**Kick-off: radio-controlled construction kit, tracked robot**

Our customer is a toy label that sells through two large retail chains. The chains reopen the price every spring, so the label wants a set that can take a cut without being redesigned. It needs a kit from which a child of eight or older builds a tracked robot and then drives it by radio. We plan 50,000 sets a year.

What it must do:
- Drive and steer on hard floors and short carpet, at 0.2 m/s or more on a hard floor.
- Run for an hour on a charge, from a 3.7 V rechargeable supply as in the label's other sets. It recharges overnight from a common USB-C lead.
- Have character: a face whose expression a child can change by hand, and two rotary cannons that spin in play. Nothing is fired.
- Stay within 300 mm long, 170 mm wide and 170 mm high in any pose, for the shops' display shelf, and weigh no more than 700 g.
- Go together and come apart by hand, without tools.

It must fit the common 8 mm building system: holes 8 mm apart, pin holes of 4.9 mm with a counterbore 6.2 mm wide and 0.8 mm deep, pins and cross axles of 4.8 mm, bricks 9.6 mm high and plates 3.2 mm. Pieces that the label can use in other sets help to spread the tooling.

It is used indoors. EN 71 and EN IEC 62115 apply: a child must not reach the cell without a tool, and a blocked drive must neither overheat nor hurt a finger.

The factory cost should be 14 euros or less, without handset, charging lead and packaging.

We are an injection moulder. Our moulds repeat to about 0.1 mm, and anything finer means hand fitting in the toolroom. The assembly bench is small, so bench work per set must stay short.

---

**What a side has to pull**

Steering decides the drive. Tracks that run at different speeds must skid sideways, and that takes more than going straight. I size at the full 700 g, or 6.9 N.

I put the front and rear ground contacts 84 mm either side of the middle, with the tracks 128 mm apart. At a friction of 0.2 on a hard floor, turning takes 0.2 × 6.9 × 0.084 = 0.116 N m. Shared over the track spacing, that is 0.9 N a side. Grip allows only 0.7 N, so the tracks also slip lengthwise in a turn, and 0.9 N is a safe figure. A sprocket with eight pockets moves the track 50 mm a turn, so it works at a radius of 8 mm and needs 0.007 N m. With about 0.005 N m for running drag, a side needs 0.012 N m. On carpet, at a friction of 0.5, it is about 0.023 N m.

A small 130-size brushed motor gives 0.0007 N m at 0.5 A. Two planetary stages of 5.33 make 28.4 to 1, and a 16-tooth gear on a 20-tooth one brings it to 35.6. At 60% efficiency that gives 0.015 N m at the sprocket and 267 rpm, or 0.22 m/s. One planetary stage would give 0.0047 N m even without losses, which won't drive it straight.

**Four small tracks from two motors**

One long track a side would be the simplest drive. Round the same ground length it needs about 80 links, against 56 for two short tracks, and more wheels to carry its middle. I choose four triangular pods, with 25 links in each front one and 31 in each rear one. The sprocket sits at the top, which lifts its bevel gears 22 mm or more clear of the floor.

A motor in each pod would save the shafts, but needs four gear units and four bridges. The price rules that out, so one motor drives both pods of its side. Leaving the front pods idle would be cheaper still, but then they would be pushed against a rug's edge.

Two motors end to end on the sprocket axis would take 112 mm, and the pods another 38 mm a side: 188 mm, against 170 allowed. So the motors lie lengthwise above the rear frame, and mitre gears turn the drive outwards. The front sprockets sit one hole lower than the rear ones. A pair of 8-tooth gears, whose centres are 8 mm apart, makes that step.

If one pod takes a side's whole limit of 0.05 N m, its mitre teeth see 10 N at their mean radius of 5 mm. To keep them in mesh, each gear's hub reaches to 0.05 mm from the bearing behind it.

The robot's weight shouldn't rest on turning axles. The yellow hanger has a fixed sleeve round the half axle, and two thin triangles prop the pod on that.

**Links, frames and the price**

A rubber band would grip better than links, but two pod sizes need two bands, from a trade that isn't ours. One acetal link serves all four pods. It clips on its neighbour's 1.75 mm bar, at a pitch of 6.2 mm. At 112 a set we mould 5.6 million a year, so this mould deserves many cavities. Slides form the hooks' seats. The road wheels are 16-tooth gears with a round bore, and every second tooth gap takes a bar.

The chassis is built on seven open frames of two lengths. The front floor frame is joined to the middle one between a rail above and a tie below, so the joint's pins work in shear.

The cannons get no motors of their own. The motor's gear turns an idler and a lay shaft, and 12 teeth on 20 bring the cannon to 200 rpm. The cost of that saving is that they spin only while the robot drives. Each cannon is built on one cross axle, 16 holes long.

The head is made of bricks on a 4 x 6 plate, since a one-piece head would serve no other set. Each brow turns on a friction pin in a holed brick.

**Grips finer than our moulds**

Frames, beams, bricks and fairings are ABS. Pins, axles and links are acetal, which springs and slides. Wheels, and all gears but the acetal planets, are PA6, which runs well on acetal. Lamps and muzzles are clear PC, but the eyes are clear ABS, because PC would craze round the stud.

Deep moulded faces need draft, and a grip can't live with much of it. A beam is parted in its middle, so its holes are narrowest there, at 4.9 mm. A pin's ribs measure 4.98 mm and rub at that waist, and its slotted ends close to let the lips through. Many cross holes grip the 4.8 mm axle only on a short band of 4.76 mm, so that a hand can still slide it. PA6 grows in room air, so its cross holes are moulded 0.04 mm smaller. These grips are finer than our 0.1 mm, so the moulds must be hand fitted to about 0.02 mm.

The fairings are 1.7 mm skins in six shapes, each with a mirrored twin. The thin arms, the triangles and the curved nose panels are symmetrical, so one mould serves both sides.

**Power on its back**

The cell is 30 mm wide and won't lie flat in a floor frame, whose window is 24.3 mm. I put cell and board in a box on the robot's back, where switch and USB-C socket are easy to reach. The body is a tube, and one cap shape closes both ends, each with a hook and a screw.

The 1 Ah pouch cell has a protection circuit. The board carries radio, charger and two motor bridges; these and the USB-C socket aren't in the model yet. It holds each motor to 1.3 A and stops a side that draws over 0.9 A for a second. Each motor also has a resettable fuse. Nothing runs while a charging lead is live. The motor leads rise behind the box and plug into its rear wall.

**Building it**

The bench makes only the two motor units and the power box. The child pins the floor frames together, then adds the towers, cannon drives, shafts and motors. Pods, nose, finger guards and tracks follow, then tail, fairings and cannons, and last the box and the head. Two screws open a motor unit, and one opens each end of the box.

**Against the brief**

- Size: met. It is 262 mm long and 148 mm wide. It stands 141 mm high, and 154 mm with a brow swung up.
- Mass: 560 to 610 g by estimate; to be weighed.
- Speed: 0.22 m/s by calculation; to be tested.
- Floors: a hard-floor turn takes at most 0.012 of the rated 0.015 N m. Carpet takes up to about 0.7 A a motor, under the 0.9 A cut-out but close to the 0.75 A that the motor's fuse holds. In the warm motor case it holds less and may trip, so it must be sized again for that heat; to be tested.
- Run time: missed at rated load, where 1 Ah over 1.02 A is 0.98 hours, so a larger cell is needed. Straight running draws less; to be tested.
- Supply and charging: 3.7 V, met. Charging from USB-C at 0.3 A takes four hours or more, by estimate, so a night is enough.
- Face and cannons: met in layout; the brows' friction is to be tested.
- Building by hand: to be tested. A pin takes about 15 N. A plain axle through the three holes at each front hanger may take 58 to 77 N, which is hard for a child. The axle there is therefore thinned to 4.7 mm except at its rear end. It slides freely through two holes and grips only in the third, which leaves about a third of the push, or 19 to 26 N. It takes a mould of its own, and the pod's firmness on it has to be tested. The other six hanger axles are plain and go through two gripping holes at once, at 39 to 51 N. This is the weakest point of the build, and children must try it. If it is too hard, these six need thinning too. Taking apart isn't shown, and must be tried as well.
- 8 mm system: met in nominal sizes: holes 4.9 at 8 mm, counterbores 6.2 x 0.8, pins and axles 4.8, bricks 9.6, plates 3.2 mm.
- Moulding to 0.1 mm: missed for the pin, stud and axle grips, the track hooks' 0.07 mm play, the pinion's and first carrier's bores on the motor shaft, and the mitre gears' 0.05 mm gap. All need hand fitting.
- Safety: the cell is behind screws. A blocked track pulls about 6 N, but the 8-tooth gears can reach 13 N. A finger guard therefore closes in each pair of these gears, at the price of one more mould. It leaves a slot above them that is 5 mm wide, but 7.5 mm in the middle, where the gears' hubs pass, with the teeth 5 mm down in it. It goes on from below, after the front hanger axles, which slide in close beside the gears, and hangs 8 mm clear of the floor, as the pods' beams do. Finger and heat tests are to be done, also at the mitre gears with their 10 N and the cannons' 12-tooth gears with about 7 N. Neither has a guard yet, and each needs one if a finger gets in.
- Bench work: three units a set; not timed.
- Cost: not costed. Pieces, moulds and bench time must be priced against the 14 euros, and what a spring price cut could drop is still open. Two motors for all the drives, one track link, one cap shape and shared bricks serve it. Against it stand 103 moulded shapes, with the finger guard and the easier hanger axle.

One more weak spot is the cannon's axle. A push of 3.5 N at the muzzle, 80 mm from its support, gives 280 N mm over 7.0 mm³, or 40 MPa. That is about 0.6 of acetal's yield. The front tracks reach 24 mm further forward and meet a wall first. But a hand can push harder, and about 6 N reaches yield: a nearer bearing or a stronger axle has to be worked out.

design.py (build123d, millimetres) builds the pieces and their assembly, and ends with product, the parts list, where each made piece names the folder of its shop programs. Part 1 of 3:

FILE: design.py
"""Tracked building-block robot: a radio-controlled kit of moulded beams, pins, gears and bricks.

x runs across, y to the rear, z up. Every piece is built about its own origin. A piece that goes on both sides
has a plane of symmetry or a mirrored twin, so that one line places both.
"""

from collections import defaultdict, namedtuple
from functools import cache
from math import acos, asin, atan, atan2, cos, degrees, dist, hypot, pi, radians, sin, sqrt, tan

from build123d import *


X, Y, Z = Vector(1, 0, 0), Vector(0, 1, 0), Vector(0, 0, 1)
UP = (Align.CENTER, Align.CENTER, Align.MIN)
DOWN = (Align.CENTER, Align.CENTER, Align.MAX)

# ---- The brick standard (Technic): beams, pins and cross axles. Their grip needs moulds that are spotted in to about 0.02.
GRID = 8
DRAFT = 0.6
BEAM_T, BEAM_W = 7.8, 7.4  # along its holes, and across them
BLOCK_W, LUG_W = 7.8, 7.7  # a frame or block with holes both ways, and the foot of a drafted lug
THIN_T = 3.8
HOLE_D, THIN_HOLE_D = 4.9, 4.91  # at the waist of a drafted hole, and in a thin piece, which needs no draft
SINK_D, SINK_H = 6.2, 0.8  # counterbore for a pin's collar and lip
RING_D, WELL_W, WELL_DEPTH = 7.3, 5, 2.4  # the wall round a hole, and the waisted well between two holes
PIN_D, PIN_BORE = 4.8, 3.0
LIP_D, COLLAR_D, PIN_SLOT, SLOT_L = 5.3, 5.9, 1.2, 6  # each half of a pin gives 0.2, at 2% strain
RIB_D, RIB_FROM, RIB_TO = 4.98, 1.85, 2.2  # a friction pin's ribs, and their sides from the slot's middle; about 15 N a hole
WINDOW_W, WINDOW_FROM, WINDOW_TO = 1.6, 1.2, 7.6  # it lets a long pin give in its first hole
AXLE_D, AXLE_ARM = 4.8, 1.8
CROSS_D, CROSS_ARM = 4.86, 1.9
BAND_D, BAND_L = 4.76, 1.2  # a short band in a cross hole grips the arms' tips, so that a hand can slide it
WAISTED_MOUTH, TAPERED_MOUTH = 4.85, 4.91  # a cross hole with draft from both faces, or from one, grips as lightly further in
NYLON_SWELL = 0.04  # a cross hole in PA6 is moulded so much smaller, since it grows in room air
HUB_D, BUSH_D, WAIST_D, FLANGE_T = 7.2, 7.6, 6.6, 1
POCKET_W, POCKET_H, POCKET_DEPTH, POCKET_RING = 26, 5.6, 0.8, 7.6  # round the holes in a frame's end
INSIDE_R = 0.8  # where two walls of a hollow piece meet
SLEEVE_D, SLEEVE_EYE = 6.7, 7  # a hanger's sleeve at its end, and the triangles' eye that bears on it

# ---- The brick standard: studs
PLATE_H, BRICK_H = 3.2, 9.6
BRICK_GAP, BRICK_WALL, BRICK_TOP = 0.2, 1.5, 1.2
STUD_D, STUD_H = 4.85, 1.8
GATE_PIT_D, GATE_PIT_DEPTH = 2.6, 0.6  # a pit in a stud sinks the gate's scar
SEAT_D = 4.81  # the mouth of a round hole that grips a stud
TUBE_D = 6.5
SIDE_Z = 5.6  # height of a brick's side hole or side stud

# ---- Gears and chains
PRESSURE_ANGLE, TIP, ROOT, BACKLASH = 20, 0.8, 1.2, 0.18  # the last three in modules
GEAR_W = 3.8
BEVEL_TEETH, BEVEL_TIP, BEVEL_R, BEVEL_TOE, BEVEL_HEEL = 12, 1, 5.7, 4.1, 5.95
BEVEL_BACK = 12.05  # from the apex to the end of its hub, 0.05 off its bearing: pressed back, a pair keeps a contact ratio of 1.3
WHEEL_TEETH, RING_TEETH = 16, 20
LINK_PITCH, BAR_D = 6.2, 1.75  # a bar of this size seats in a wheel's tooth gap where two teeth span one link
HOOK_R, HOOK_PLAY, HOOK_GAP = 1.9, 0.07, 1.45
TRACK_STEP = LINK_PITCH + HOOK_PLAY  # from bar to bar in a taut track
# With the wheels drawn in by all their play, a front track has 2.0 of slack and a rear one 1.3; a bar needs 3.1 to climb a sprocket's tooth.
POCKETS, POCKET_R, FLANK_SWING = WHEEL_TEETH // 2, BAR_D / 2 + 0.05, 22
SEAT_R = TRACK_STEP / 2 / sin(pi / POCKETS)  # the bars' circle on a sprocket or road wheel
CHEEK_T, INNER_CHEEK, OUTER_CHEEK = 1.0, 2.15, 3.3  # thickness, and inner faces from the middle
TREAD_L, TREAD_W, TREAD_T, TREAD_TOP = 5.1, 20, 1.0, 3.8
TREAD_HOLE, TREAD_HOLE_PITCH = 3.2, 3.9

# ---- Rows of holes in the model: across, lengthwise, and their heights
HALF = GRID / 2
TOWER_X, RAIL_X, MOTOR_X, SHAFT_X, HANGER_X, SPACER_X, POD_X, TRACK_X = range(GRID, 9 * GRID, GRID)
WHEEL_Z = 12
FLOOR_Z, RAIL_Z, DECK_Z, MOTOR_Z, HOOD_Z, IDLER_Z = range(WHEEL_Z + 2 * GRID, WHEEL_Z + 8 * GRID, GRID)
NOSE_Y, DASH_Y, NECK_Y, ARM_Y, TAIL_Y = -120, -72, -32, -24, 104
MID_Y, REAR_FRAME_Y, TOWER_Y = -8, 56, 40  # middles of the floor frames and the rear tower
GEAR_Y, BULKHEAD_Y = 8, 16  # plane of the spur gears, and the beams behind it
ROOF_Z = 92

# ---- Where the axes lie
Pod = namedtuple("Pod", "name y z half_base links")
FRONT, REAR = Pod("front", -96, FLOOR_Z, 24, 25), Pod("rear", 72, RAIL_Z, 32, 31)
CANNON_X, CANNON_Z, CANNON_GEAR_Y, BAND_Y, MUZZLE_Y = 40, 84, -16, -39, -96.5
FACE_Y = NECK_Y - GRID
HEAD_Z = CANNON_Z - SIDE_Z + 2 * BRICK_H
BROW_X, BROW_Z, BROW_TILT = 8, HEAD_Z + PLATE_H + 2 * BRICK_H + SIDE_Z, 18
BROW_RANGE = [-29, 94]  # from the eye to the other brow at rest; raised together, the two meet at 30
EYE_X, EYE_D = 20, 15.8
EYE_BORE, EYE_BORE_DEPTH, EYE_FLATS = 5.2, 2.9, 3  # its tube gives between the flats that grip the stud
BOX_Y, BOX_Z = 48, 116

# ---- Cannon
DRUM_STEPS = [(15.5, -4), (14.4, 0.5), (13.3, BEAM_T / 2)]  # radius, and how far forward of the hub's middle it reaches
DRUM_WALL, SPIDER_R = 1.6, 11.8
PULLEY_R, RECESS_R, PULLEY_RECESS = 12.3, 11.3, 1

# ---- Panels and fairings
PANEL_W, PANEL_RUN, PANEL_RISE = 23.8, 32, 24  # the curved nose panel, and from one tab's hole to the other's
SKIN, RIM_R, CORNER_R = 1.7, 0.6, 1.5  # a fairing's thickness, its rounded rim, and the corners of its outline
LUG_SUNK = 0.75  # a lug ends this far under the outer face
BOSS_D, SCOOP_D = 8.4, 6.4  # the boss round a sunken hole, and the way in to it
DIMPLE_D, DIMPLE_DEPTH = 1.6, 0.5

# ---- Motor unit
CASE_R, CASE_FLAT, CASE_L = 11.8, 9.2, 56
PLANET_M, SUN_TEETH, PLANET_TEETH = 0.5, 9, 15
ANNULUS_TEETH = SUN_TEETH + 2 * PLANET_TEETH
ORBIT = PLANET_M * (SUN_TEETH + PLANET_TEETH) / 2
STAGE_RATIO = 1 + ANNULUS_TEETH / SUN_TEETH
PLANET_W, PLANET_PIN, CARRIER_R, CARRIER_T = 3, 2, 8, 1.5
NOSE_BACK, COVER_R, COVER_T = -7.9, 10.9, 1.2  # a cover shuts the gears off from the nose's pin holes
STAGE_2, STAGE_1 = -10.9, -15.7  # front faces of the planets, from the unit's front; each stage floats 0.3
RING_FLOOR, CAN_FRONT = -18.9, -21
CAN_D, CAN_FLATS, CAN_L, CAN_CAP, CAN_TAB_X = 20.1, 15.1, 25, 5, 6.6  # size 130 motor
CAN_SHAFT, CAN_SHAFT_L, CAN_BOSS, CAN_BOSS_H, CAN_TAB_L = 2, 9, 6.1, 1.6, 3
CAN_BACK = CAN_FRONT - CAN_L
WASHER_D, WASHER_T, WASHER_FITTED = 12, 3, 2.1  # foam behind the motor takes up 0.3 either way in its length
FUSE_D, FUSE_T, FUSE_LEG = 7, 3, 0.5
CASE_PEG_D, CASE_PEG_Y, CASE_END = 1.6, 10, 1.4
EAR_AT, EAR_D, CASE_SCREW_SEAT, CASE_SCREW_L = 9, 5.8, -5.5, 22  # two screws on a diagonal close the case
LEAD_D, GROMMET_D, GROMMET_X, BOOT_L = 1.2, 4.4, -3, 6

# ---- Power box: X runs fore and aft, Y up, Z across the robot
BOX_L, BOX_H, BOX_R, BOX_WALL = 55, 33, 6, 1.7
BOX_W, CAP_T, LUG_OUT = 56, 4, 15.9
SCREW_X, SCREW_SEAT, SCREW_L, PILOT_D = 23.8, 1.6, 9.5, 1.7
LATCH_X, LATCH_W, LATCH_L, LATCH_BARB = 25.75, 4, 6.3, 0.65  # a hook holds each cap's rear edge, at 2.5% strain
BOARD_W, BOARD_L, BOARD_T, BOARD_UNDER = 55.6, 50.4, 1.6, -11.5
SLOT_R = 0.4  # in the corners of the board's slot
SOCKETS_X, SOCKET_Y = (-1, 10.5), 19.1  # motor sockets on the board
GRIP_W, GRIP_H, GRIP_L, PLUG_BOOT = 8.4, 6.4, 11, 4  # a motor plug's grip stands 10 out of the wall
SWITCH_X, SWITCH_Y, SWITCH_TRAVEL = 20.5, 21.6, 2
CELL_L, CELL_W, CELL_T, CELL_UNDER = 42, 30, 8, 5.3
USB_X, LED_X = -14, -23.5  # a charging lead passes beside the tail's mast


# ================================================================ holes and what goes into them

# kind: "pin", "axle", "key" (a cross hole that slides freely) or "stud". at: its middle. An axle hole grips by its band, or by its
# draft: from both faces to its middle (waist), or from a mouth that faces along the axis down to a depth. swell: what it grows by after moulding.
Hole = namedtuple("Hole", "kind at axis length waist depth swell")


def hole(kind, at=(0, 0, 0), axis=Z, length=BEAM_T, waist=False, depth=0, swell=0):
    return Hole(kind, Vector(at), Vector(axis), length, waist, depth, swell)


def cells(count):
    """Centres of a row of grid cells about zero."""
    return [GRID * (k - (count - 1) / 2) for k in range(count)]


def lean(height):
    return height * tan(radians(DRAFT))


def polar(r, angle):
    return r * cos(angle), r * sin(angle)


def cross(d, arm):
    with BuildSketch() as section:
        Rectangle(d, arm)
        Rectangle(arm, d)
        Circle(d / 2, mode=Mode.INTERSECT)
    return section.sketch


def lathe(*points):
    """A solid of revolution about Z through (r, z) points."""
    with BuildPart() as solid:
        with BuildSketch(Plane.XZ):
            Polygon(*points, align=None)
        revolve(axis=Axis.Z)
    return solid.part


def both_ends(half):
    """The (r, z) points of one end, followed by their mirror image."""
    return [*half, *[(r, -z) for r, z in reversed(half) if z]]


@cache
def cutter(kind, length, waist=False, depth=0, swell=0):
    if kind == "key":
        return waisted(cross(AXLE_D + 0.2, CROSS_ARM + 0.16), length + 0.1)
    if waist:
        return waisted(cross(WAISTED_MOUTH - swell, CROSS_ARM + 0.08), length + 0.1)
    if depth:
        with BuildPart() as tool:
            extrude(cross(TAPERED_MOUTH - swell, CROSS_ARM + 0.12), amount=depth, taper=DRAFT)
        return Pos(0, 0, length / 2 + 0.1) * Rot(X=180) * tool.part
    if kind == "axle":
        with BuildPart() as tool:
            end = length / 2 + 0.1
            extrude(cross(GRID, CROSS_ARM), amount=end, both=True)
            add(lathe(*both_ends([(0, end), (CROSS_D / 2, end), (CROSS_D / 2, BAND_L / 2 + 0.4), ((BAND_D - swell) / 2, BAND_L / 2)])), mode=Mode.INTERSECT)
        return tool.part
    floor, end = length / 2 - SINK_H, length / 2 + 0.3
    land = [(HOLE_D / 2 + lean(floor), floor), (HOLE_D / 2, 0)] if length > THIN_T else [(THIN_HOLE_D / 2, floor)]
    return lathe(*both_ends([(0, end), (SINK_D / 2 + lean(end - floor), end), (SINK_D / 2, floor), *land]))


def hole_plane(h):
    return Plane(h.at, x_dir=Y if abs(h.axis.X) > 0.5 else X, z_dir=h.axis)


def cutters(holes):
    return [hole_plane(h).location * cutter(h.kind, h.length, h.waist, h.depth, h.swell) for h in holes if h.kind != "stud"]


def waisted(sketch, thickness):
    """The tool for an opening that both mould halves form: narrowest at the parting in its middle."""
    with BuildPart() as tool:
        extrude(Plane.XY.offset(-thickness / 2) * sketch, amount=thickness / 2, taper=DRAFT)
        mirror(about=Plane.XY)
    return tool.part


def eased(plan, depth):
    """The tool for a drafted pocket with fillets between its walls and round its floor."""
    with BuildPart() as tool:
        extrude(plan, amount=depth, taper=DRAFT)
        mouth = tool.faces().sort_by(Axis.Z)[0].edges()
        fillet([edge for edge in tool.edges() if edge not in mouth], INSIDE_R)
    return tool.part


def post(d, height):
    """A round boss that stands on z = 0, with draft."""
    return lathe((0, 0), (d / 2, 0), (d / 2 - lean(height), height), (0, height))


@cache
def well(depth):
    """The waisted pocket between two holes, sunk from z = 0."""
    with BuildPart() as tool:
        with BuildSketch():
            Rectangle(GRID - 2, WELL_W)
            with GridLocations(GRID, 0, 2, 1):
                Circle(RING_D / 2, mode=Mode.SUBTRACT)
        extrude(amount=-depth, taper=DRAFT)
    return tool.part


def wells(holes):
    """One in each face between any two neighbouring upright holes."""
    middles = [(a.at + b.at) / 2 for a, b in zip(holes, holes[1:]) if a.axis == b.axis == Z]
    return [Plane(at + way * (BEAM_T / 2), X, way).location * well(WELL_DEPTH) for at in middles for way in (Z, -Z)]


# ================================================================ beams, frames and connectors


def beam_holes(count):
    return [hole("pin", (x, 0, 0)) for x in cells(count)]


def bar(count, holes, width=BEAM_W):
    with BuildPart() as piece:
        with BuildSketch() as outline:
            SlotCenterToCenter(GRID * (count - 1), width)
        extrude(outline.sketch, amount=BEAM_T / 2, both=True, taper=DRAFT)
        add(cutters(holes) + wells(holes), mode=Mode.SUBTRACT)
    return piece.part


def beam(count):
    return bar(count, beam_holes(count))


def make_spacer():
    """A beam one hole long."""
    with BuildPart() as spacer:
        add(post(BEAM_W, BEAM_T / 2))
        mirror(about=Plane.XY)
        add(cutter("pin", BEAM_T), mode=Mode.SUBTRACT)
    return spacer.part


def make_beam_2():
    return beam(2)


def make_beam_3():
    return beam(3)


def make_beam_4():
    return beam(4)


def make_beam_5():
    return beam(5)


def make_beam_7():
    return beam(7)


def make_beam_9():
    return beam(9)


def make_beam_11():
    return beam(11)


def keyed_ends(holes):
    return [hole("axle", holes[0].at, waist=True), *holes[1:-1], hole("axle", holes[-1].at, waist=True)]


BEAM_13_HOLES = keyed_ends(beam_holes(13))
CROSS_BEAM_HOLES = keyed_ends([hole("pin", (x, 0, 0), Y if k % 2 else Z) for k, x in enumerate(cells(11))])


def make_beam_13():
    return bar(13, BEAM_13_HOLES)


def make_cross_beam():
    """Eleven long, every second hole turned a quarter."""
    return bar(11, CROSS_BEAM_HOLES, BLOCK_W)


BLOCK_2_HOLES = [hole("pin"), hole("axle", (GRID, 0, 0), Y)]
BLOCK_3_HOLES = [hole("pin", (-GRID, 0, 0)), hole("pin"), hole("axle", (GRID, 0, 0), Y)]
HANGER_HOLES = [hole("axle", (-GRID, 0, 0), Y), hole("pin"), hole("axle", (GRID, 0, 0), Y)]


def cross_block(holes):
    """Holes in two directions along X; each end is rounded about its own hole."""
    ends = holes[0], holes[-1]
    reach = [h.at.X + way * (BLOCK_W / 2 if h.axis == Y else 0) for h, way in zip(ends, (-1, 1))]
    with BuildPart() as block:
        with BuildSketch() as plan:
            with Locations((sum(reach) / 2, 0)):
                Rectangle(reach[1] - reach[0], BLOCK_W)
            with Locations(*[h.at for h in ends if h.axis == Z] or [(0, 0)]):
                Circle(BLOCK_W / 2)
        extrude(plan.sketch, amount=BEAM_T / 2, both=True, taper=DRAFT)
        with BuildSketch(Plane.XZ) as side:
            span = [h.at.X + way * (0 if h.axis == Y else GRID) for h, way in zip(ends, (-1, 1))]
            with Locations((sum(span) / 2, 0)):
                SlotCenterToCenter(span[1] - span[0], BLOCK_W - 0.1)
        extrude(side.sketch, amount=GRID, both=True, mode=Mode.INTERSECT)
        add(cutters(holes) + wells(holes), mode=Mode.SUBTRACT)
    return block.part


def make_cross_block_2():
    return cross_block(BLOCK_2_HOLES)


def make_cross_block_3():
    return cross_block(BLOCK_3_HOLES)


SLEEVE_END = GRID + BEAM_T / 2


def hanger(ends, waist=WAIST_D):
    """Two cross holes in flanged ends. The half axle's bearing between them runs on into a sleeve that carries the pod's props."""
    end, floor = BEAM_T / 2, SINK_H - BEAM_T / 2
    with BuildPart() as link:
        add(cross_block(ends))
        with BuildSketch(Plane.XZ):
            SlotCenterToCenter(2 * GRID, GRID + 1)
            SlotCenterToCenter(2 * GRID, waist, mode=Mode.SUBTRACT)
        extrude(amount=BLOCK_W / 2 - FLANGE_T, both=True, mode=Mode.SUBTRACT)
        add(lathe(*both_ends([(0, end), (BEAM_W / 2 - lean(end), end), (BEAM_W / 2, 0)])))
        with Locations((0, 0, end)):
            add(post(SLEEVE_D + 2 * lean(GRID), GRID))
        bore = HOLE_D / 2 + lean(SLEEVE_END - floor)
        add(lathe((0, -end), (SINK_D / 2, -end), (SINK_D / 2, floor), (bore, floor), (HOLE_D / 2, SLEEVE_END), (0, SLEEVE_END)), mode=Mode.SUBTRACT)
        with GridLocations(2 * GRID, 0, 2, 1):
            Box(1, 3.4, BEAM_T, mode=Mode.SUBTRACT)  # a slit lets each cross hole spring
    return link.part


def make_hanger():
    return hanger(HANGER_HOLES[::2])


TEE_EYE = hole("pin", (2 * GRID, 0, 0), Y)
TEE_ENDS = [hole("axle", (0, y, 0), -X, depth=GRID) for y in (-GRID, GRID)]
TEE_HOLES = [*TEE_ENDS, hole("pin"), TEE_EYE]
TEE_RELIEF = BEVEL_R - GRID + 0.5  # the stem's inner face, where a mitre gear passes it
TEE_WAIST = 6.7  # it leaves a wall of 0.9 round the mouths of the tapered cross holes


def make_tee_hanger():
    """The rear pods' hanger: the same link along Y, with a hollow stem that reaches forward to an upright eye."""
    with BuildPart() as tee:
        with BuildSketch(Plane.XZ) as plan:
            with Locations((TEE_EYE.at.X, 0)):
                Circle(BEAM_W / 2)
            Polygon((BLOCK_W / 2 - 0.5, TEE_RELIEF), (TEE_EYE.at.X, TEE_RELIEF), (TEE_EYE.at.X, BEAM_W / 2), (BLOCK_W / 2 - 0.5, BEAM_W / 2), align=None)
        extrude(plan.sketch, amount=HALF, both=True)
        extrude(patch(GRID, 0, 4 * GRID, BEAM_T), amount=HALF, both=True, taper=DRAFT, mode=Mode.INTERSECT)
        add(Rot(Z=90) * hanger([h._replace(depth=GRID) for h in HANGER_HOLES[::2]], TEE_WAIST))
        add(eased(Plane.XY.offset(TEE_RELIEF) * patch(GRID, 0, GRID - 1, WELL_W), BEAM_W / 2 - TEE_RELIEF - BRICK_WALL), mode=Mode.SUBTRACT)
        add(cutters([TEE_EYE]), mode=Mode.SUBTRACT)
    return tee.part


EYE_END_HOLES = [hole("pin"), hole("axle", (GRID, 0, 0), X, depth=GRID)]


def make_eye_end():
    """A pin hole with an axle socket beside it."""
    with BuildPart() as end:
        with BuildSketch() as eye:
            Circle(BEAM_W / 2)
        extrude(eye.sketch, amount=BEAM_T / 2, both=True, taper=DRAFT)
        with Locations(Plane.YZ):
            Cylinder(HUB_D / 2, GRID + BEAM_T / 2, align=UP)
        add(cutters(EYE_END_HOLES), mode=Mode.SUBTRACT)
    return end.part


def make_eye_stub():
    """A pin hole with a short axle beside it."""
    with BuildPart() as stub:
        with BuildSketch() as eye:
            Circle(BEAM_W / 2)
        extrude(eye.sketch, amount=BEAM_T / 2, both=True, taper=DRAFT)
        with Locations(Plane.YZ):
            Cylinder(HUB_D / 2 - 0.6, BEAM_T / 2, align=UP)
            add(axle(HALF - 1, GRID + HALF - 0.1))
        add(cutter("pin", BEAM_T), mode=Mode.SUBTRACT)
    return stub.part


def frame_holes(count):
    side = [hole("pin", (x, y, 0), Y if k % 2 else Z) for k, x in enumerate(cells(count)) for y in (-2 * GRID, 2 * GRID)]
    return side + [hole("pin", (way * cells(count)[-1], y, 0), X) for way in (-1, 1) for y in cells(3)]


def frame(count):
    """Open frame, five wide."""
    holes = frame_holes(count)
    with BuildPart() as piece:
        with BuildSketch() as outline:
            RectangleRounded(GRID * (count - 1) + BLOCK_W, 4 * GRID + BLOCK_W, BLOCK_W / 2)
        extrude(outline.sketch, amount=BEAM_T / 2, both=True, taper=DRAFT)
        with BuildSketch() as window:
            Rectangle(GRID * (count - 1) - BLOCK_W + 0.1, 4 * GRID - BLOCK_W + 0.1)
            Rectangle(GRID * (count - 1) - BEAM_T + 2 * SINK_H + 0.1, 2 * GRID + SINK_D + 0.2)
            with Locations(*[(x, 0) for x in cells(count)[1::2]]):
                Rectangle(SINK_D + 0.2, 4 * GRID - BEAM_T + 2 * SINK_H + 0.1)
        with BuildSketch(Plane.YZ.offset(cells(count)[-1] + BLOCK_W / 2 - POCKET_DEPTH)) as pockets:
            Rectangle(POCKET_W, POCKET_H)
            with GridLocations(GRID, 0, 3, 1):
                Circle(POCKET_RING / 2, mode=Mode.SUBTRACT)
        tool = extrude(pockets.sketch, amount=2, mode=Mode.PRIVATE)
        add([waisted(window.sketch, BEAM_T), tool, Rot(Z=180) * tool, *cutters(holes)], mode=Mode.SUBTRACT)
    return piece.part


def make_frame_7():
    return frame(7)


def make_frame_11():
    return frame(11)


ARM_HOLES = [hole("pin", (GRID * k, 0, 0), length=THIN_T) for k in range(5)] + [hole("pin", (0, -GRID * k, 0), length=THIN_T) for k in (1, 2)]


def make_arm():
    """Thin 3 x 5 beam closed by a quarter ellipse; flat, so that it serves both sides."""
    long, short, r = 4 * GRID, 2 * GRID, BEAM_W / 2
    with BuildPart() as arm:
        with BuildSketch():
            Ellipse(long + r, short + r)
            Rectangle(long + r, short + r, align=(Align.MIN, Align.MAX), mode=Mode.INTERSECT)
            with Locations((long / 2, 0)):
                SlotCenterToCenter(long, BEAM_W)
            with Locations((0, -short / 2)):
                SlotCenterToCenter(short, BEAM_W, rotation=90)
            Polygon((4.4, -4.4), (4.4, -15.5), (15, -13.5), (24, -9.5), (29, -4.4), align=None, mode=Mode.SUBTRACT)
        extrude(amount=THIN_T / 2, both=True)
        add(cutters(ARM_HOLES), mode=Mode.SUBTRACT)
    return arm.part


TRIANGLE_HOLES = [hole("pin", (x, y, 0), length=THIN_T) for x, y in [*[(x, 0) for x in cells(5)], (0, GRID)]]


def make_triangle():
    """Thin beam, five long and three high, with an eye for the hanger's sleeve."""
    with BuildPart() as triangle:
        with BuildSketch():
            SlotCenterToCenter(4 * GRID, BEAM_W)
            with Locations((0, GRID)):
                SlotCenterToCenter(2 * GRID, BEAM_W, rotation=90)
            Polygon((-13, 3), (13, 3), (0, 2 * GRID), align=None)
            for way in (-1, 1):
                Polygon(*[(way * x, y) for x, y in ((4, 4), (9.5, 4), (4, 9.5))][::way], align=None, mode=Mode.SUBTRACT)
            with Locations((0, 2 * GRID)):
                Circle(SLEEVE_EYE / 2 + 1)
                Circle(SLEEVE_EYE / 2, mode=Mode.SUBTRACT)
        extrude(amount=THIN_T / 2, both=True)
        add(cutters(TRIANGLE_HOLES), mode=Mode.SUBTRACT)
    return triangle.part


GUARD_HOLES = [hole("pin", (0, y, 0)) for y in cells(3)]
GUARD_X, GUARD_H, GUARD_FLOOR, GUARD_SLOT = 13.5, 38, 10.4, 12.5  # its middle and height, and where its room and its slots begin


def make_gear_guard():
    """A narrow cup round the two small gears between the shafts, on a beam three long. It rises from below, and its slots pass the gears' hubs."""
    foot = -BEAM_T / 2
    with BuildPart() as guard:
        add(Rot(Z=90) * beam(3))
        extrude(Plane.XY.offset(foot) * patch(HALF + 0.3, 0, 2, 2 * GRID), amount=BEAM_T, taper=-DRAFT)
        extrude(Plane.XY.offset(foot) * patch(GUARD_X, 0, 18.4, 6.8), amount=GUARD_H, taper=-DRAFT)
        extrude(Plane.XY.offset(foot) * patch(GUARD_X, 0, 15.6, 4.3), amount=GUARD_FLOOR - 1.4 - foot, taper=DRAFT, mode=Mode.SUBTRACT)
        extrude(Plane.XY.offset(GUARD_FLOOR) * patch(GUARD_X, 0, 15.6, GEAR_W + 0.7), amount=GUARD_H, taper=-DRAFT, mode=Mode.SUBTRACT)
        extrude(Plane.XY.offset(GUARD_SLOT) * patch(2 * GRID, 0, 7, GRID + 2), amount=GUARD_H, taper=-DRAFT, mode=Mode.SUBTRACT)
    return guard.part


TOP_LUG_HOLES = [hole("pin", (0, y, 0)) for y in cells(3)] + [hole("pin", (x, y, 0), Y) for x in (-GRID, GRID) for y in (-GRID, GRID)]


def make_top_lug():
    """H-shaped connector, 3 x 3."""
    with BuildPart() as lug:
        with Locations((0, -GRID, 0), (0, GRID, 0)):
            add(cross_block(HANGER_HOLES))
        with BuildSketch() as web:
            Rectangle(BLOCK_W, 2 * GRID - BLOCK_W + 1)
        extrude(web.sketch, amount=BEAM_T / 2 - 0.1, both=True, taper=DRAFT)
        add(cutters(TOP_LUG_HOLES), mode=Mode.SUBTRACT)
        with Locations((-GRID, 0, 0), (GRID, 0, 0)):  # the inner counterbores open into the gap
            add(waisted(patch(0, 0, GRID - 0.1, 2 * (GRID - BEAM_T / 2 + SINK_H) + 0.1), BEAM_T), mode=Mode.SUBTRACT)
    return lug.part


JOINER_HOLES = [hole("pin", (0, 0, z)) for z in cells(2)]
JOINER_BORE = HOLE_D + 2 * lean(HALF)


def joiner(upper):
    """A tube whose pins' lips catch in the window across its middle. upper: its bore at the upper counterbore."""
    end, floor = GRID - 0.1, GRID - 0.1 - SINK_H
    half = lambda d: [(BLOCK_W / 2, end), (SINK_D / 2, end), (SINK_D / 2, floor), (d / 2, floor), (d / 2 - lean(floor - SINK_H), SINK_H)]
    with BuildPart() as tube:
        add(lathe(*half(upper), *[(r, -z) for r, z in reversed(half(JOINER_BORE))]))
        Box(GRID, LIP_D + 0.1, 2 * SINK_H + 0.2, mode=Mode.SUBTRACT)
    return tube.part


def make_joiner():
    return joiner(JOINER_BORE)


def make_barrel():
    """A joiner whose upper end grips a stud."""
    return joiner(SEAT_D)


def bush(length, depth=0):
    end, r = length / 2, BUSH_D / 2
    with BuildPart() as piece:
        add(lathe(*both_ends([(0, end), (r, end), (r, end - FLANGE_T), (WAIST_D / 2, end - FLANGE_T - 0.3)])))
        add(cutter("axle", length, depth=depth), mode=Mode.SUBTRACT)
    return piece.part


def make_bush():
    return bush(BEAM_T)


AXLE_JOINER_HOLES = [hole("axle", way * HALF, way, depth=GRID) for way in (Z, -Z)]


def make_axle_joiner():
    """A sleeve that keys two axles end to end"""
    with BuildPart() as sleeve:
        Cylinder(HUB_D / 2, 2 * GRID - 0.2)
        chamfer(sleeve.edges().filter_by(GeomType.CIRCLE), 0.3)
        add(cutters(AXLE_JOINER_HOLES), mode=Mode.SUBTRACT)
    return sleeve.part


def make_half_bush():
    return bush(THIN_T)


# ================================================================ pins and axles


def pin_end(end):
    """Outline of a pin from its collar to its chamfered end."""
    r = PIN_D / 2
    return [(COLLAR_D / 2, SINK_H), (r, SINK_H), (r, end - 0.5), (r - 0.3, end - 0.15), (PIN_BORE / 2, end - 0.15)]


@cache
def friction_ribs():
    """Four narrow ribs that rub in one hole. They stand beside a slot, where the shank can spring."""
    r = PIN_D / 2 - 0.02
    with BuildPart() as piece:
        add(lathe((2, 2.1), (r, 2.1), (RIB_D / 2, 2.7), (RIB_D / 2, 5.6), (r, 6.1), (2, 6.1)))
        Box(GRID, 2 * RIB_TO, 2 * GRID, mode=Mode.INTERSECT)
        Box(GRID, 2 * RIB_FROM, 2 * GRID, mode=Mode.SUBTRACT)
    return piece.part


def split_end(shank, end, ribbed=True):
    """Slots a pin's end and gives each half a crescent lip, with one ramp that leads in and one that lets go."""
    r, rise = PIN_D / 2, (LIP_D - PIN_D) / 2
    lip = lathe((1.9, end - 1.05), (r - rise - 0.1, end - 1.05), (r, end - 0.7), (r, end - 0.55), (r - 0.3, end - 0.15), (1.9, end - 0.15))
    with BuildPart() as piece:
        add(shank)
        with Locations((0, rise, 0), (0, -rise, 0)):
            add(lip)
        if ribbed:
            with Locations(*[(0, 0, z) for z in range(0, end, GRID)]):
                add(friction_ribs())
        with Locations((0, 0, end)):
            Box(GRID, PIN_SLOT, SLOT_L, align=DOWN, mode=Mode.SUBTRACT)
        if end > GRID:  # the closed ring between window and slot is plain, and passes the first hole freely
            with Locations((0, 0, WINDOW_FROM)):
                Box(GRID, WINDOW_W, WINDOW_TO - WINDOW_FROM, align=UP, mode=Mode.SUBTRACT)
    return piece.part


def pin(above, ribbed=True):
    """Hollow split pin; its collar is on z = 0, with one hole's length below it and so many above."""
    top = GRID * above
    with BuildPart() as piece:
        short = [(r, -z) for r, z in reversed(pin_end(GRID))]
        shank = split_end(lathe(*pin_end(top), (PIN_BORE / 2 - lean(top), 0), *short), top, ribbed)
        add(Rot(X=180) * split_end(Rot(X=180) * shank, GRID, ribbed))
    return piece.part


def make_pin():
    return pin(1)


def make_smooth_pin():
    return pin(1, ribbed=False)


def make_long_pin():
    return pin(2)


def axle(start, end):
    with BuildPart() as piece:
        extrude(Plane.XY.offset(start) * cross(AXLE_D, AXLE_ARM), amount=end - start)
        r = AXLE_D / 2
        add(lathe((0, start), (r - 0.5, start), (r + 0.1, start + 0.6), (r + 0.1, end - 0.6), (r - 0.5, end), (0, end)), mode=Mode.INTERSECT)
    return piece.part


def headed_pin(above):
    """A friction pin above z = 0, closed at its collar."""
    top = GRID * above
    shank = lathe((0, -0.08), (COLLAR_D / 2, -0.08), *pin_end(top), (PIN_BORE / 2 - lean(top - 1.4), 1.4), (0, 1.4))
    return split_end(shank, top)


def axle_pin(above):
    with BuildPart() as piece:
        add(axle(0.1 - GRID, 0.7))
        add(headed_pin(above))
    return piece.part


def make_axle_pin():
    return axle_pin(1)


def make_long_axle_pin():
    return axle_pin(2)


STOP_PIN_HOLES = [hole("axle", (0, 0, -BEAM_T / 2), -Z, depth=GRID)]


def make_stop_pin():
    """A pin two holes long with a bush for its head."""
    with BuildPart() as piece:
        with Locations(hole_plane(STOP_PIN_HOLES[0])):
            add(bush(BEAM_T, GRID))
        add(headed_pin(2))
    return piece.part


def plain_axle(count):
    return axle(0.1 - GRID * count / 2, GRID * count / 2 - 0.1)


def make_axle_2():
    return plain_axle(2)


def make_axle_3():
    return plain_axle(3)


def make_axle_4():
    return plain_axle(4)


def make_axle_5():
    return plain_axle(5)


def make_axle_6():
    return plain_axle(6)


def make_axle_8():
    return plain_axle(8)


def make_axle_12():
    return plain_axle(12)


def make_axle_16():
    return plain_axle(16)


SLIDING_D, GRIP_FROM = 4.7, 6  # thin enough to pass a cross hole's band, and where the full size begins


def make_stepped_axle():
    """Four long. Only its upper end grips a cross hole; the rest slides through."""
    r, end = SLIDING_D / 2, 2 * GRID
    with BuildPart() as piece:
        add(plain_axle(4))
        add(lathe((0, -end), (r, -end), (r, GRIP_FROM - 0.5), (r + 0.1, GRIP_FROM), (r + 0.1, end), (0, end)), mode=Mode.INTERSECT)
    return piece.part


# ================================================================ gears and chains


def half_tooth(count, r, backlash):
    """Half the angle that an involute tooth of module 1 covers at radius r."""
    base = count / 2 * cos(radians(PRESSURE_ANGLE))
    involute = lambda radius: tan(a := acos(min(1, base / radius))) - a
    return (pi / 2 - backlash) / count + involute(count / 2) - involute(r)


def teeth(count, module=1, tip=TIP, root=ROOT, backlash=BACKLASH):
    """Involute outline with the middle of a tooth gap on +X."""
    radii = count / 2 - root, count / 2, count / 2 + tip
    with BuildSketch() as outline:
        with BuildLine():
            flanks = [[polar(r * module, 2 * pi * (k + 0.5) / count + way * half_tooth(count, r, backlash)) for r in radii[::-way]] for k in range(count) for way in (-1, 1)]
            for flank, following in zip(flanks, flanks[1:] + flanks[:1]):
                ThreePointArc(*flank)
                Line(flank[-1], following[0])
        make_face()
    return outline.sketch


def spur_gear(count, root=ROOT):
    with BuildPart() as gear:
        extrude(teeth(count, root=root), amount=GEAR_W / 2, both=True)
        with BuildSketch() as hub:
            Circle(min(HUB_D, count - 2 * root) / 2)
        extrude(hub.sketch, amount=BEAM_T / 2, both=True, taper=DRAFT)
        if count >= WHEEL_TEETH:
            with PolarLocations((HUB_D / 2 + count / 2 - root) / 2 - 0.4, 4, 45):
                Cylinder(count / 8 - 0.9, GEAR_W, mode=Mode.SUBTRACT)
        add(cutter("axle", BEAM_T, swell=NYLON_SWELL), mode=Mode.SUBTRACT)
    return gear.part


def make_gear_8():
    return spur_gear(8, root=0.9)  # a shallow root leaves a wall round the cross hole


def make_gear_12():
    return spur_gear(12)


def make_gear_16():
    return spur_gear(WHEEL_TEETH)


def make_gear_20():
    return spur_gear(RING_TEETH)


def make_sprocket():
    """Pockets for the track's bars between forked teeth. A flank follows the bar that swings in about its neighbour."""
    step, seat, root = 360 / POCKETS, Vector(SEAT_R, 0), SEAT_R - 0.3
    neighbour = seat.rotate(Axis.Z, step)
    flank = [neighbour + (seat - neighbour).normalized().rotate(Axis.Z, a) * (TRACK_STEP - POCKET_R) for a in (0, FLANK_SWING / 2, FLANK_SWING)]
    with BuildLine() as pocket:
        RadiusArc((SEAT_R - POCKET_R, 0), flank[0], POCKET_R)
        ThreePointArc(*flank)
        Polyline(flank[-1], flank[-1].rotate(Axis.Z, 4), polar(root, radians(step / 2 - 2)), polar(root, radians(step / 2)))
        mirror(about=Plane.XZ)
    with BuildPart() as sprocket:
        with BuildSketch():
            make_face([edge.rotate(Axis.Z, step * k) for k in range(POCKETS) for edge in pocket.edges()])
            with PolarLocations(5.1, 4, step / 2):
                Circle(1.1, mode=Mode.SUBTRACT)
        extrude(amount=GEAR_W / 2, both=True)
        add(lathe(*both_ends([(0, BEAM_T / 2), (HUB_D / 2 - lean(BEAM_T / 2), BEAM_T / 2), (HUB_D / 2, 0)])))
        add(cutter("axle", BEAM_T, swell=NYLON_SWELL), mode=Mode.SUBTRACT)
    return sprocket.part


def make_cannon_gear():
    """Twenty teeth, bevelled on both faces."""
    r, end = RING_TEETH / 2, 3.5
    with BuildPart() as gear:
        extrude(teeth(RING_TEETH), amount=end, both=True)
        dished = [(0, BEAM_T / 2), (HUB_D / 2 - 0.1, BEAM_T / 2), (HUB_D / 2, 1), (r - 3, 1), (r - 2.8, end), (r - 1, end), (r + 1, 1.2)]
        add(lathe(*both_ends(dished)), mode=Mode.INTERSECT)
        add(post(HUB_D - 0.2, BEAM_T / 2))
        mirror(about=Plane.XY)
        add(cutter("axle", BEAM_T, swell=NYLON_SWELL), mode=Mode.SUBTRACT)
    return gear.part


DOG_AT, DOG_R, DOG_TOP = 5.4, 0.7, 3.3


def make_road_wheel():
    """Sixteen teeth, a round bore and a rim on each face, with four dogs inside it."""
    end = BEAM_T / 2
    rims = [(0, end), (BLOCK_W / 2 - 0.05, end), (BLOCK_W / 2, 1.4), (5.3, 1.4), (5.4, end), (6.15, end), (6.2, 0)]
    with BuildPart() as wheel:
        extrude(teeth(WHEEL_TEETH), amount=GEAR_W / 2, both=True)
        Cylinder(6, BEAM_T, mode=Mode.SUBTRACT)
        add(lathe(*both_ends(rims)))
        with PolarLocations(DOG_AT, 4, 45):
            Cylinder(DOG_R, 2 * DOG_TOP)
        add(cutter("pin", BEAM_T), mode=Mode.SUBTRACT)
    return wheel.part


def bevel_section(depth):
    """Outline of the mitre gear's teeth, that far behind the apex of its cones."""
    virtual, cone = BEVEL_TEETH * sqrt(2), BEVEL_TEETH / sqrt(2)
    levels = [(depth * tan(pi / 4 + atan(h / cone)), half_tooth(virtual, cone + h, BACKLASH + 0.05) * sqrt(2)) for h in (-ROOT, -0.4, 0.3, BEVEL_TIP)]
    points = [polar(r, 2 * pi * (k + 0.5) / BEVEL_TEETH + way * half) for k in range(BEVEL_TEETH) for way in (-1, 1) for r, half in levels[::-way]]
    with BuildSketch(Plane.XY.offset(-depth)) as section:
        Polygon(*points, align=None)
    return section.sketch


BEVEL_HOLES = [hole("axle", (0, 0, -(BEVEL_TOE + BEVEL_BACK) / 2), length=BEVEL_BACK - BEVEL_TOE, swell=NYLON_SWELL)]


def make_bevel_gear():
    """Its origin is the apex. Its hub reaches the bearing behind it, so that its thrust cannot push it out of mesh."""
    with BuildPart() as gear:
        loft([bevel_section(BEVEL_HEEL), bevel_section(BEVEL_TOE)], ruled=True)
        Cylinder(BEVEL_R - 0.05, 2 * GRID, mode=Mode.INTERSECT)
        add(lathe((0, -BEVEL_HEEL), (BEVEL_R, -BEVEL_HEEL), (BEVEL_R, -GRID), (BEAM_W / 2 + 0.05, -GRID), (BEAM_W / 2, -BEVEL_BACK), (0, -BEVEL_BACK)))
        add(cutters(BEVEL_HOLES), mode=Mode.SUBTRACT)
    return gear.part


TREAD_START, TREAD_UNDER = 0.85, TREAD_TOP - TREAD_T


def link(top):
    """A bar on the origin and two hooks one pitch along X, which clip on the next link's bar from outside (+Z)."""
    with BuildPart() as piece:
        with BuildSketch(Plane.XZ.offset(INNER_CHEEK)):
            Circle(1.3)
            Polygon((0, -1.3), (3.5, -0.6), (3.5, top), (TREAD_START, top), (0, 1.3), align=None)
        extrude(amount=CHEEK_T)
        with BuildSketch(Plane.XZ.offset(INNER_CHEEK)):
            Polygon((2.3, -0.6), (3.5, -0.6), (3.5, top), (2.3, top), align=None)
        extrude(amount=OUTER_CHEEK - INNER_CHEEK)
        with BuildSketch(Plane.XZ.offset(OUTER_CHEEK)):
            Polygon((2.3, -0.6), (LINK_PITCH - 1.5, -0.6), (LINK_PITCH, HOOK_R - 0.1), (TREAD_START + TREAD_L, top), (2.3, top), align=None)
            with Locations((LINK_PITCH, 0)):
                Circle(HOOK_R)
                Circle(BAR_D / 2 + HOOK_PLAY, mode=Mode.SUBTRACT)
                Rectangle(HOOK_GAP, 2, align=(Align.CENTER, Align.MAX), mode=Mode.SUBTRACT)
        extrude(amount=CHEEK_T)
        mirror(about=Plane.XZ)
        Cylinder(BAR_D / 2, 2 * (OUTER_CHEEK + CHEEK_T), rotation=(90, 0, 0))
    return piece.part


def make_chain_link():
    return link(1.3)


def make_track_link():
    middle, wing = TREAD_START + TREAD_L / 2, TREAD_W / 2 - OUTER_CHEEK - CHEEK_T - 0.3
    with BuildPart() as piece:
        add(link(TREAD_UNDER))
        with BuildSketch(Plane.XY.offset(TREAD_UNDER)):
            with Locations((middle, 0)):
                Rectangle(TREAD_L, TREAD_W)
                with GridLocations(0, TREAD_HOLE_PITCH, 1, 5):
                    Circle(TREAD_HOLE / 2, mode=Mode.SUBTRACT)
        extrude(amount=TREAD_T)
        with Locations((middle, 0, TREAD_UNDER)), GridLocations(TREAD_L - 0.85, TREAD_W - wing, 2, 2):
            Box(0.85, wing, 1.1, align=DOWN)  # stiffening rims
    return piece.part


# ================================================================ cannons and lamps

WHEEL_HOLES = [hole("key")] + [hole("pin", (*polar(GRID, k * pi / 3), 0)) for k in range(6)]
PULLEY_HOLES = [h._replace(length=THIN_T) for h in WHEEL_HOLES]


def recess(face, depth):
    """The sunken web between a wheel's rim and the walls of its holes."""
    with BuildPart() as tool:
        with BuildSketch(Plane.XY.offset(face)):
            Circle(RECESS_R)
            with Locations(*[h.at for h in WHEEL_HOLES]):
                Circle(RING_D / 2, mode=Mode.SUBTRACT)
        extrude(amount=-depth, taper=DRAFT)
    return tool.part


def six_hole_wheel(outline):
    """Recessed in front, and lightened from behind between its pin holes."""
    with BuildPart() as wheel:
        add(lathe(*outline))
        with Locations((0, 0, -BEAM_T / 2)), PolarLocations(SPIDER_R - 2.1, 6, 30):
            add(post(2.2, BEAM_T - DRUM_WALL - WELL_DEPTH), mode=Mode.SUBTRACT)
        add([recess(BEAM_T / 2, WELL_DEPTH), *cutters(WHEEL_HOLES)], mode=Mode.SUBTRACT)
    return wheel.part


def make_drum():
    """A stepped cup whose skirt reaches back to the red band."""
    (r0, z0), (r1, z1), (r2, z2) = DRUM_STEPS
    back = -GRID - BEAM_T / 2
    steps = [(r0, back), (r0 - 0.1, z0 - 0.6), (r0 - 0.7, z0), (r1, z0), (r1 - 0.05, z1 - 0.6), (r1 - 0.6, z1), (r2, z1), (r2 - 0.05, z2 - 0.5), (r2 - 0.5, z2)]
    inside = [(SPIDER_R, -BEAM_T / 2), (SPIDER_R + 0.05, z1 - DRUM_WALL), (r1 - DRUM_WALL + 0.1, z1 - DRUM_WALL), (r1 - DRUM_WALL + 0.2, z0 - DRUM_WALL), (r0 - DRUM_WALL - 0.1, z0 - DRUM_WALL), (r0 - DRUM_WALL, back)]
    return six_hole_wheel([(0, -BEAM_T / 2), *inside, *steps, (0, z2)])


def make_drum_band():
    r, end = DRUM_STEPS[0][0], BEAM_T / 2
    groove = [(SPIDER_R, -end), (SPIDER_R + 0.1, end - DRUM_WALL), (r - DRUM_WALL - 0.1, end - DRUM_WALL), (r - DRUM_WALL, -end)]
    return six_hole_wheel([(0, -end), *groove, (r, -end), (r - 0.1, end), (0, end)])


def make_pulley():
    end = THIN_T / 2
    with BuildPart() as pulley:
        add(lathe(*both_ends([(0, end), (PULLEY_R - 0.2, end), (PULLEY_R, end - 0.3), (PULLEY_R, 0.8), (PULLEY_R - 0.6, 0)])))
        add([recess(end, PULLEY_RECESS), Rot(X=180) * recess(end, PULLEY_RECESS), *cutters(PULLEY_HOLES)], mode=Mode.SUBTRACT)
    return pulley.part


MUZZLE_L, MUZZLE_R, MOUTH_R, MUZZLE_WALL, MUZZLE_SOCKET = 11.2, 6.9, 4.5, 1.3, 7.6
MUZZLE_HOLES = [hole("axle", (0, 0, MUZZLE_SOCKET / 2), -Z, MUZZLE_SOCKET, depth=MUZZLE_SOCKET + 0.1)]


def make_muzzle():
    """A round, blunt cap: a skirt round the hub, a domed shoulder with four low fins, and a short rolled lip round a shallow mouth."""
    skirt, neck, floor = 4.2, MUZZLE_L - 1.4, MUZZLE_SOCKET + MUZZLE_WALL
    inside, mouth = MUZZLE_R - MUZZLE_WALL, MOUTH_R - 1.1
    with BuildPart() as muzzle:
        with BuildSketch(Plane.XZ):
            with BuildLine():
                Polyline((inside - 0.05, skirt), (inside, 0), (MUZZLE_R, 0), (MUZZLE_R - 0.05, skirt))
                ThreePointArc((MUZZLE_R - 0.05, skirt), (6.2, 7.3), (MOUTH_R, neck))
                Line((MOUTH_R, neck), (MOUTH_R - 0.02, MUZZLE_L - 0.5))
                ThreePointArc((MOUTH_R - 0.02, MUZZLE_L - 0.5), ((MOUTH_R + mouth) / 2, MUZZLE_L), (mouth, MUZZLE_L - 0.5))
                ThreePointArc((mouth, MUZZLE_L - 0.5), (2.5, floor + 0.5), (1, floor))
                Polyline((1, floor), (0, floor), (0, 0), (HUB_D / 2 - 0.1, 0), (HUB_D / 2, 6.8))
                ThreePointArc((HUB_D / 2, 6.8), (5.1, 6.1), (inside - 0.05, skirt))
            make_face()
        revolve(axis=Axis.Z)
        with BuildSketch(Plane.XZ) as fin:
            with BuildLine():
                Polyline((MOUTH_R + 0.2, MUZZLE_L - 0.4), (MOUTH_R - 0.4, MUZZLE_L - 0.4), (MOUTH_R - 0.4, floor), (inside + 0.4, skirt + 0.8), (MUZZLE_R - 0.2, skirt - 0.6))
                ThreePointArc((MUZZLE_R - 0.2, skirt - 0.6), (6.5, 7.6), (MOUTH_R + 0.2, MUZZLE_L - 0.4))
            make_face()
        with PolarLocations(0, 4):
            add(extrude(fin.sketch, amount=0.5, both=True, mode=Mode.PRIVATE))
        add(cutters(MUZZLE_HOLES), mode=Mode.SUBTRACT)
    return muzzle.part


def make_lamp():
    """Round plate with its hollow underside to the front, and a standard stud behind."""
    r = BEAM_T / 2
    with BuildPart() as lamp:
        add(lathe((STUD_D / 2, -STUD_H), (STUD_D / 2, 0), (r, 0), (r - 0.05, 2), (3.5, 2), (3.5, PLATE_H), (2.45, PLATE_H), (2.4, 1.2), (1.4, 1.2), (1.45, -STUD_H)))
    return lamp.part


LAMP_HOLDER_HOLES = [hole("pin", (0, 0, GRID / 2))]


def make_lamp_holder():
    with BuildPart() as holder:
        add(axle(0.1 - GRID, 1))
        end = GRID - 0.1
        add(lathe((0, 0.1), (BEAM_W / 2, 0.1), (BEAM_W / 2, end), (SEAT_D / 2, end), (SEAT_D / 2 - lean(end - 1.8), 1.8), (0, 1.8)))
    return holder.part


# ================================================================ panels and fairings

PANEL_HOLES = [hole("pin"), hole("pin", (PANEL_RUN, PANEL_RISE, 0))]


def make_nose_panel():
    """Curved panel 3 x 5 x 4 with a tab at each end."""
    r = LUG_W / 2
    with BuildPart() as panel:
        with BuildSketch() as shell:
            with BuildLine():
                Polyline((-2.8, 17.3), (-r, 15.6), (-r, 4.3), (-1.6, 4.3), (-1.6, 15.4))
                ThreePointArc((-1.6, 15.4), (12.8, 22.3), (27.8, 25.6))
                Line((27.8, 25.6), (27.5, 27.8))
                ThreePointArc((27.5, 27.8), (12, 24.4), (-2.8, 17.3))
            make_face()
        extrude(shell.sketch, amount=PANEL_W / 2, both=True, taper=DRAFT)
        with BuildSketch() as tabs:
            with Locations(*[h.at for h in PANEL_HOLES]):
                Circle(r)
            Polygon((0.1 - r, 0), (0, 0), (-1.8, 6), (0.1 - r, 6), align=None)
            Polygon((PANEL_RUN, PANEL_RISE), (PANEL_RUN, PANEL_RISE + r - 0.1), (26, 27.3), (26, 25.5), align=None)
        for tab in tabs.faces():
            extrude(tab, amount=BEAM_T / 2, both=True, taper=DRAFT)
        add(cutters(PANEL_HOLES), mode=Mode.SUBTRACT)
    return panel.part


# A fairing is a curved skin that faces +Z. It is lofted along X or Y through rows: at each station, its heights at the places across.
# Its outline is corners, and lists of points for smooth edges. crease: the place across at which two sweeps meet in a line.
Fairing = namedtuple("Fairing", "along across rows outline holes crease", defaults=(None,))


def under_skin(fairing, depth):
    """All that lies more than depth below a fairing's outer face."""
    across, last = fairing.across, len(fairing.across) - 1
    fold = across.index(fairing.crease) if fairing.crease else last
    sections = []
    for station, heights in fairing.rows.items():
        spot = lambda u, z: Vector(station, u, z) if fairing.along == X else Vector(u, station, z)
        neighbours = [(max(k - 1, 0), min(k + 1, last)) for k in range(last + 1)]
        slopes = [(heights[b] - heights[a]) / (across[b] - across[a]) for a, b in neighbours]
        points = [spot(u, z - depth * hypot(1, slope)) for u, z, slope in zip(across, heights, slopes)]
        sweeps = [Edge.make_spline(points[a : b + 1], parameters=list(across[a : b + 1])) for a, b in ((0, fold), (fold, last)) if a < b]
        sides = Wire.make_polygon([points[-1], spot(across[-1], -60), spot(across[0], -60), points[0]], close=False)
        sections.append(Wire([*sweeps, *sides.edges()]))
    return Solid.make_loft(sections)


def rim(shell, way):
    """The edges in which a skin's upright border meets the faces that look that way."""
    facing, border = ([edge for face in shell.faces() if low < face.normal_at().dot(way) < high for edge in face.edges()] for low, high in ((0.1, 2), (-0.1, 0.1)))
    return ShapeList(edge for edge in border if edge in facing)


def skin(fairing):
    runs = [item if isinstance(item, list) else [item] for item in fairing.outline]
    with BuildPart() as shell:
        with BuildSketch() as plan:
            with BuildLine():
                for run, following in zip(runs, runs[1:] + runs[:1]):
                    if run[1:]:
                        ThreePointArc(*run)
                    if run[-1] != following[0]:
                        Line(run[-1], following[0])
            make_face()
            fillet(plan.vertices(), CORNER_R)
        extrude(plan.sketch, amount=50, both=True)
        add(under_skin(fairing, 0), mode=Mode.INTERSECT)
        fillet(rim(shell, Z), RIM_R)
        add(under_skin(fairing, SKIN), mode=Mode.SUBTRACT)
    return shell.part


def lug(fairing, plan, bottom, round_about=None):
    """A boss that rises from z = bottom into the skin; round_about, an axis, rounds its two lower edges."""
    with BuildPart() as boss:
        extrude(Plane.XY.offset(bottom) * plan, amount=32, taper=-DRAFT)
        if round_about:
            fillet(boss.faces().sort_by(Axis.Z)[0].edges().filter_by(round_about), 3)
        add(under_skin(fairing, LUG_SUNK), mode=Mode.INTERSECT)
    return boss.part


def patch(x, y, length, width):
    with BuildSketch() as plan:
        with Locations((x, y)):
            Rectangle(length, width)
    return plan.sketch


def disc(x, y, d):
    with BuildSketch() as plan:
        with Locations((x, y)):
            Circle(d / 2)
    return plan.sketch


def sunken_hole(fairing, h):
    """A pin hole along the pull, in a boss that hangs from the skin, with a scoop for the way in from the outer face: the boss, and the tools."""
    end = h.at + Z * (h.length / 2)
    with BuildPart() as boss:
        add(lug(fairing, disc(h.at.X, h.at.Y, BOSS_D), h.at.Z - h.length / 2))
        with Locations(h.at - Z * (h.length / 2 - 1)):
            add(post(BOSS_D - 0.4, h.length - 1))
    return boss.part, [*cutters([h]), Solid.make_cone(SCOOP_D / 2, SCOOP_D / 2 + lean(20), 20, Plane(end))]


def dimples(fairing, spots):
    return [Solid.make_cylinder(DIMPLE_D / 2, 20, Plane(spot)) - under_skin(fairing, DIMPLE_DEPTH) for spot in spots]

WING = Fairing(
    Y,
    (-6, -1, 2, 5, 8, 12, 15, 19, 26),
    {
        -60: (5.5, 5.7, 5.7, 5.4, 4.7, 3.9, 2.8, -0.2, -7.5),
        -32: (5.5, 5.7, 5.7, 4.4, 2.5, 2.1, 2.3, 0.1, -7.5),
        -6: (5.5, 5.7, 5.7, 4.5, 2.4, 1.9, 2.4, 0.4, -7.5),
        20: (5.5, 5.7, 5.7, 5.6, 5.2, 4.4, 3.3, 0.5, -7.5),
        44: (5.5, 5.7, 5.7, 5.6, 5.4, 4.7, 3.4, 0.5, -7.5),
    },
    [(-0.8, -55.5), [(10.6, -48.4), (19.6, -4), (23.3, 31)], (1.6, 32), (1.6, 16), (-0.8, 12)],
    [hole("pin", (0, 0, 0), Y), hole("pin", (0, 0, -GRID), Y), hole("pin", (18, 21, -6.7))],
)


@cache
def make_wing():
    """The long blue fairing over the rear pod: a flat inner band, a dish beside it that rises to a crown behind, and a pointed tip."""
    boss, tools = sunken_hole(WING, WING.holes[2])
    with BuildPart() as wing:
        add(skin(WING))
        add([boss, lug(WING, patch(0, 0, BEAM_W, BEAM_T - 0.3), -GRID - BEAM_W / 2, Axis.Y)])
        add(cutters(WING.holes[:2]) + tools, mode=Mode.SUBTRACT)
    return wing.part


STEP_X, STEP_Y, STEP_Z = 2.4, 0, 6  # where the side panel steps up and in, low at its rear
UNDER_RIM_R = 0.25
SIDE = Fairing(
    X,
    (-9, 0, 8, 12, 15, 18, 22),
    {x: (12.2, 12.2, 11.8, 10, 8.1, 5.4, 0.2) for x in (-42, 30)},
    [(-32, -3.9), (STEP_X, -3.9), (STEP_X, STEP_Y), (22.4, STEP_Y), (22, 20.4), [(-23, 15.4), (-28.4, 8), (-35.4, 0.8)]],
    [hole("axle", (x, 0, 0), -Z, depth=GRID + 0.3) for x in (GRID, 2 * GRID)] + [hole("pin", (1.5 * GRID, 2 * GRID, 0))],
    crease=8,
)


def side_step():
    """The room over the outer half of the bar that holds a side panel's sockets."""
    first, second, _ = SIDE.holes
    with BuildPart() as room:
        extrude(Plane.XY.offset(STEP_Z) * patch((first.at.X + second.at.X) / 2, STEP_Y - 0.4 - 2 * GRID, 2 * GRID + 0.4, 4 * GRID), amount=2 * GRID, taper=-DRAFT)
    return room.part


@cache
def make_side_panel():
    """The white fairing between the pods: a flat band, a crease, and a shoulder that curls in. Its sockets lie in the step."""
    first, second, sunken = SIDE.holes
    boss, tools = sunken_hole(SIDE, sunken)
    with BuildPart() as panel:
        with BuildSketch() as bar_plan:
            with Locations((first.at + second.at) / 2):
                SlotCenterToCenter(GRID, HUB_D - 0.2)
        add(skin(SIDE))
        brink = rim(panel, -Z).filter_by_position(Axis.Y, SIDE.crease, 3 * GRID).sort_by(SortBy.LENGTH)[-1]
        fillet(brink, UNDER_RIM_R)  # the steep shoulder would end in a knife edge
        add([boss, lug(SIDE, bar_plan.sketch, -BEAM_T / 2)])
        add([side_step(), *cutters([first, second]), *tools], mode=Mode.SUBTRACT)
    return panel.part


FIN = Fairing(
    Y,
    (-22, 12, 46),
    {-6: (8.8, 7.6, 3.8), 20: (10, 8.8, 5)},
    [(-17, 3), (-10, -1.5), (22, -0.5), (42.3, 8), (41, 13), (35, 15), (20, 15), (14, 11.7), (-17, 11.7)],
    [hole("axle", (0, 0, 0), -X)],
)


@cache
def make_fin():
    with BuildPart() as fin:
        add(skin(FIN))
        add(lug(FIN, patch(0, 0, BEAM_T - 0.3, HUB_D - 0.2), -HUB_D / 2, Axis.X))
        add(cutters(FIN.holes) + dimples(FIN, [(27, 11.5), (37, 11.5)]), mode=Mode.SUBTRACT)
    return fin.part


NECK = Fairing(
    Y,
    (-12, -3, 7),
    {y: (5.2, 6.8, 7.1) for y in (-36, 14)},
    [(3.8, -32), (-6, -32), (-8, -20), (-5.5, -14), (-7, -4), (-4, 7), (0.8, 10.5), (3.8, 7)],
    [hole("pin", (0, y, 0), X) for y in (0, -GRID)] + [hole("axle", (-GRID / 2, -20, 0), -Z, depth=12)],
)


@cache
def make_neck_panel():
    with BuildPart() as panel:
        add(skin(NECK))
        add(lug(NECK, patch(0, -GRID / 2, BEAM_T - 0.3, GRID + LUG_W), -LUG_W / 2, Axis.X))
        socket = NECK.holes[2].at
        add(lug(NECK, disc(socket.X, socket.Y, HUB_D - 0.2), -BEAM_T / 2))
        add(cutters(NECK.holes), mode=Mode.SUBTRACT)
    return panel.part


CHEEK = Fairing(
    X,
    (-24, -16, -10, -6, -2, 2, 6),
    {x: (11.7, 11.7, 11, 9.7, 7.5, 4, -1.2) for x in (-9, 42)},
    [(33, -19.8), [(36, -16), (23.4, -3), (8, 3.8)], (-3.9, 3.8), (-3.9, -19.8)],
    [hole("axle", (0, 0, 0), -X, depth=GRID), *[hole("pin", (0, -k * GRID, 0), X) for k in (1, 2)], hole("pin", (GRID, 0, 0)), hole("axle", (3 * GRID, -2 * GRID, GRID), -Y, depth=GRID)],
)


def cheek_pocket(length):
    """The room between a cheek's beam and its skin, open to the rear"""
    with BuildPart() as room:
        with BuildSketch(Plane.YZ.offset(BEAM_T / 2 - SKIN - 0.2)) as mouth:
            Polygon((-18, 3.9), (-3.6, 3.9), (-3.6, 6.2), (-9.5, 8.8), (-18, 9.6), align=None)
            fillet(mouth.vertices(), INSIDE_R)
        extrude(mouth.sketch, amount=length, dir=-X, taper=-DRAFT)
    return room.part


@cache
def make_cheek():
    """The small fairing beside the white nose panel. Its hollow side faces out, and its top edge sweeps from a three-hole beam to the tip."""
    *in_line, sunken, foot = CHEEK.holes
    boss, tools = sunken_hole(CHEEK, sunken)
    with BuildPart() as cheek:
        add(skin(CHEEK))
        add(lug(CHEEK, patch(0.15, -GRID, BEAM_T - 0.6, 2 * GRID + BEAM_W - 0.2), -BEAM_W / 2, Axis.X))
        add([boss, lug(CHEEK, patch(HALF, 0, 3, 6), 0.3 - BEAM_W / 2)])
        add(lug(CHEEK, patch(foot.at.X, foot.at.Y + 0.7, BEAM_W, GRID + 0.6), foot.at.Z - BEAM_W / 2, Axis.Y))
        add([cheek_pocket(GRID), *cutters([*in_line, foot]), *tools], mode=Mode.SUBTRACT)
    return cheek.part
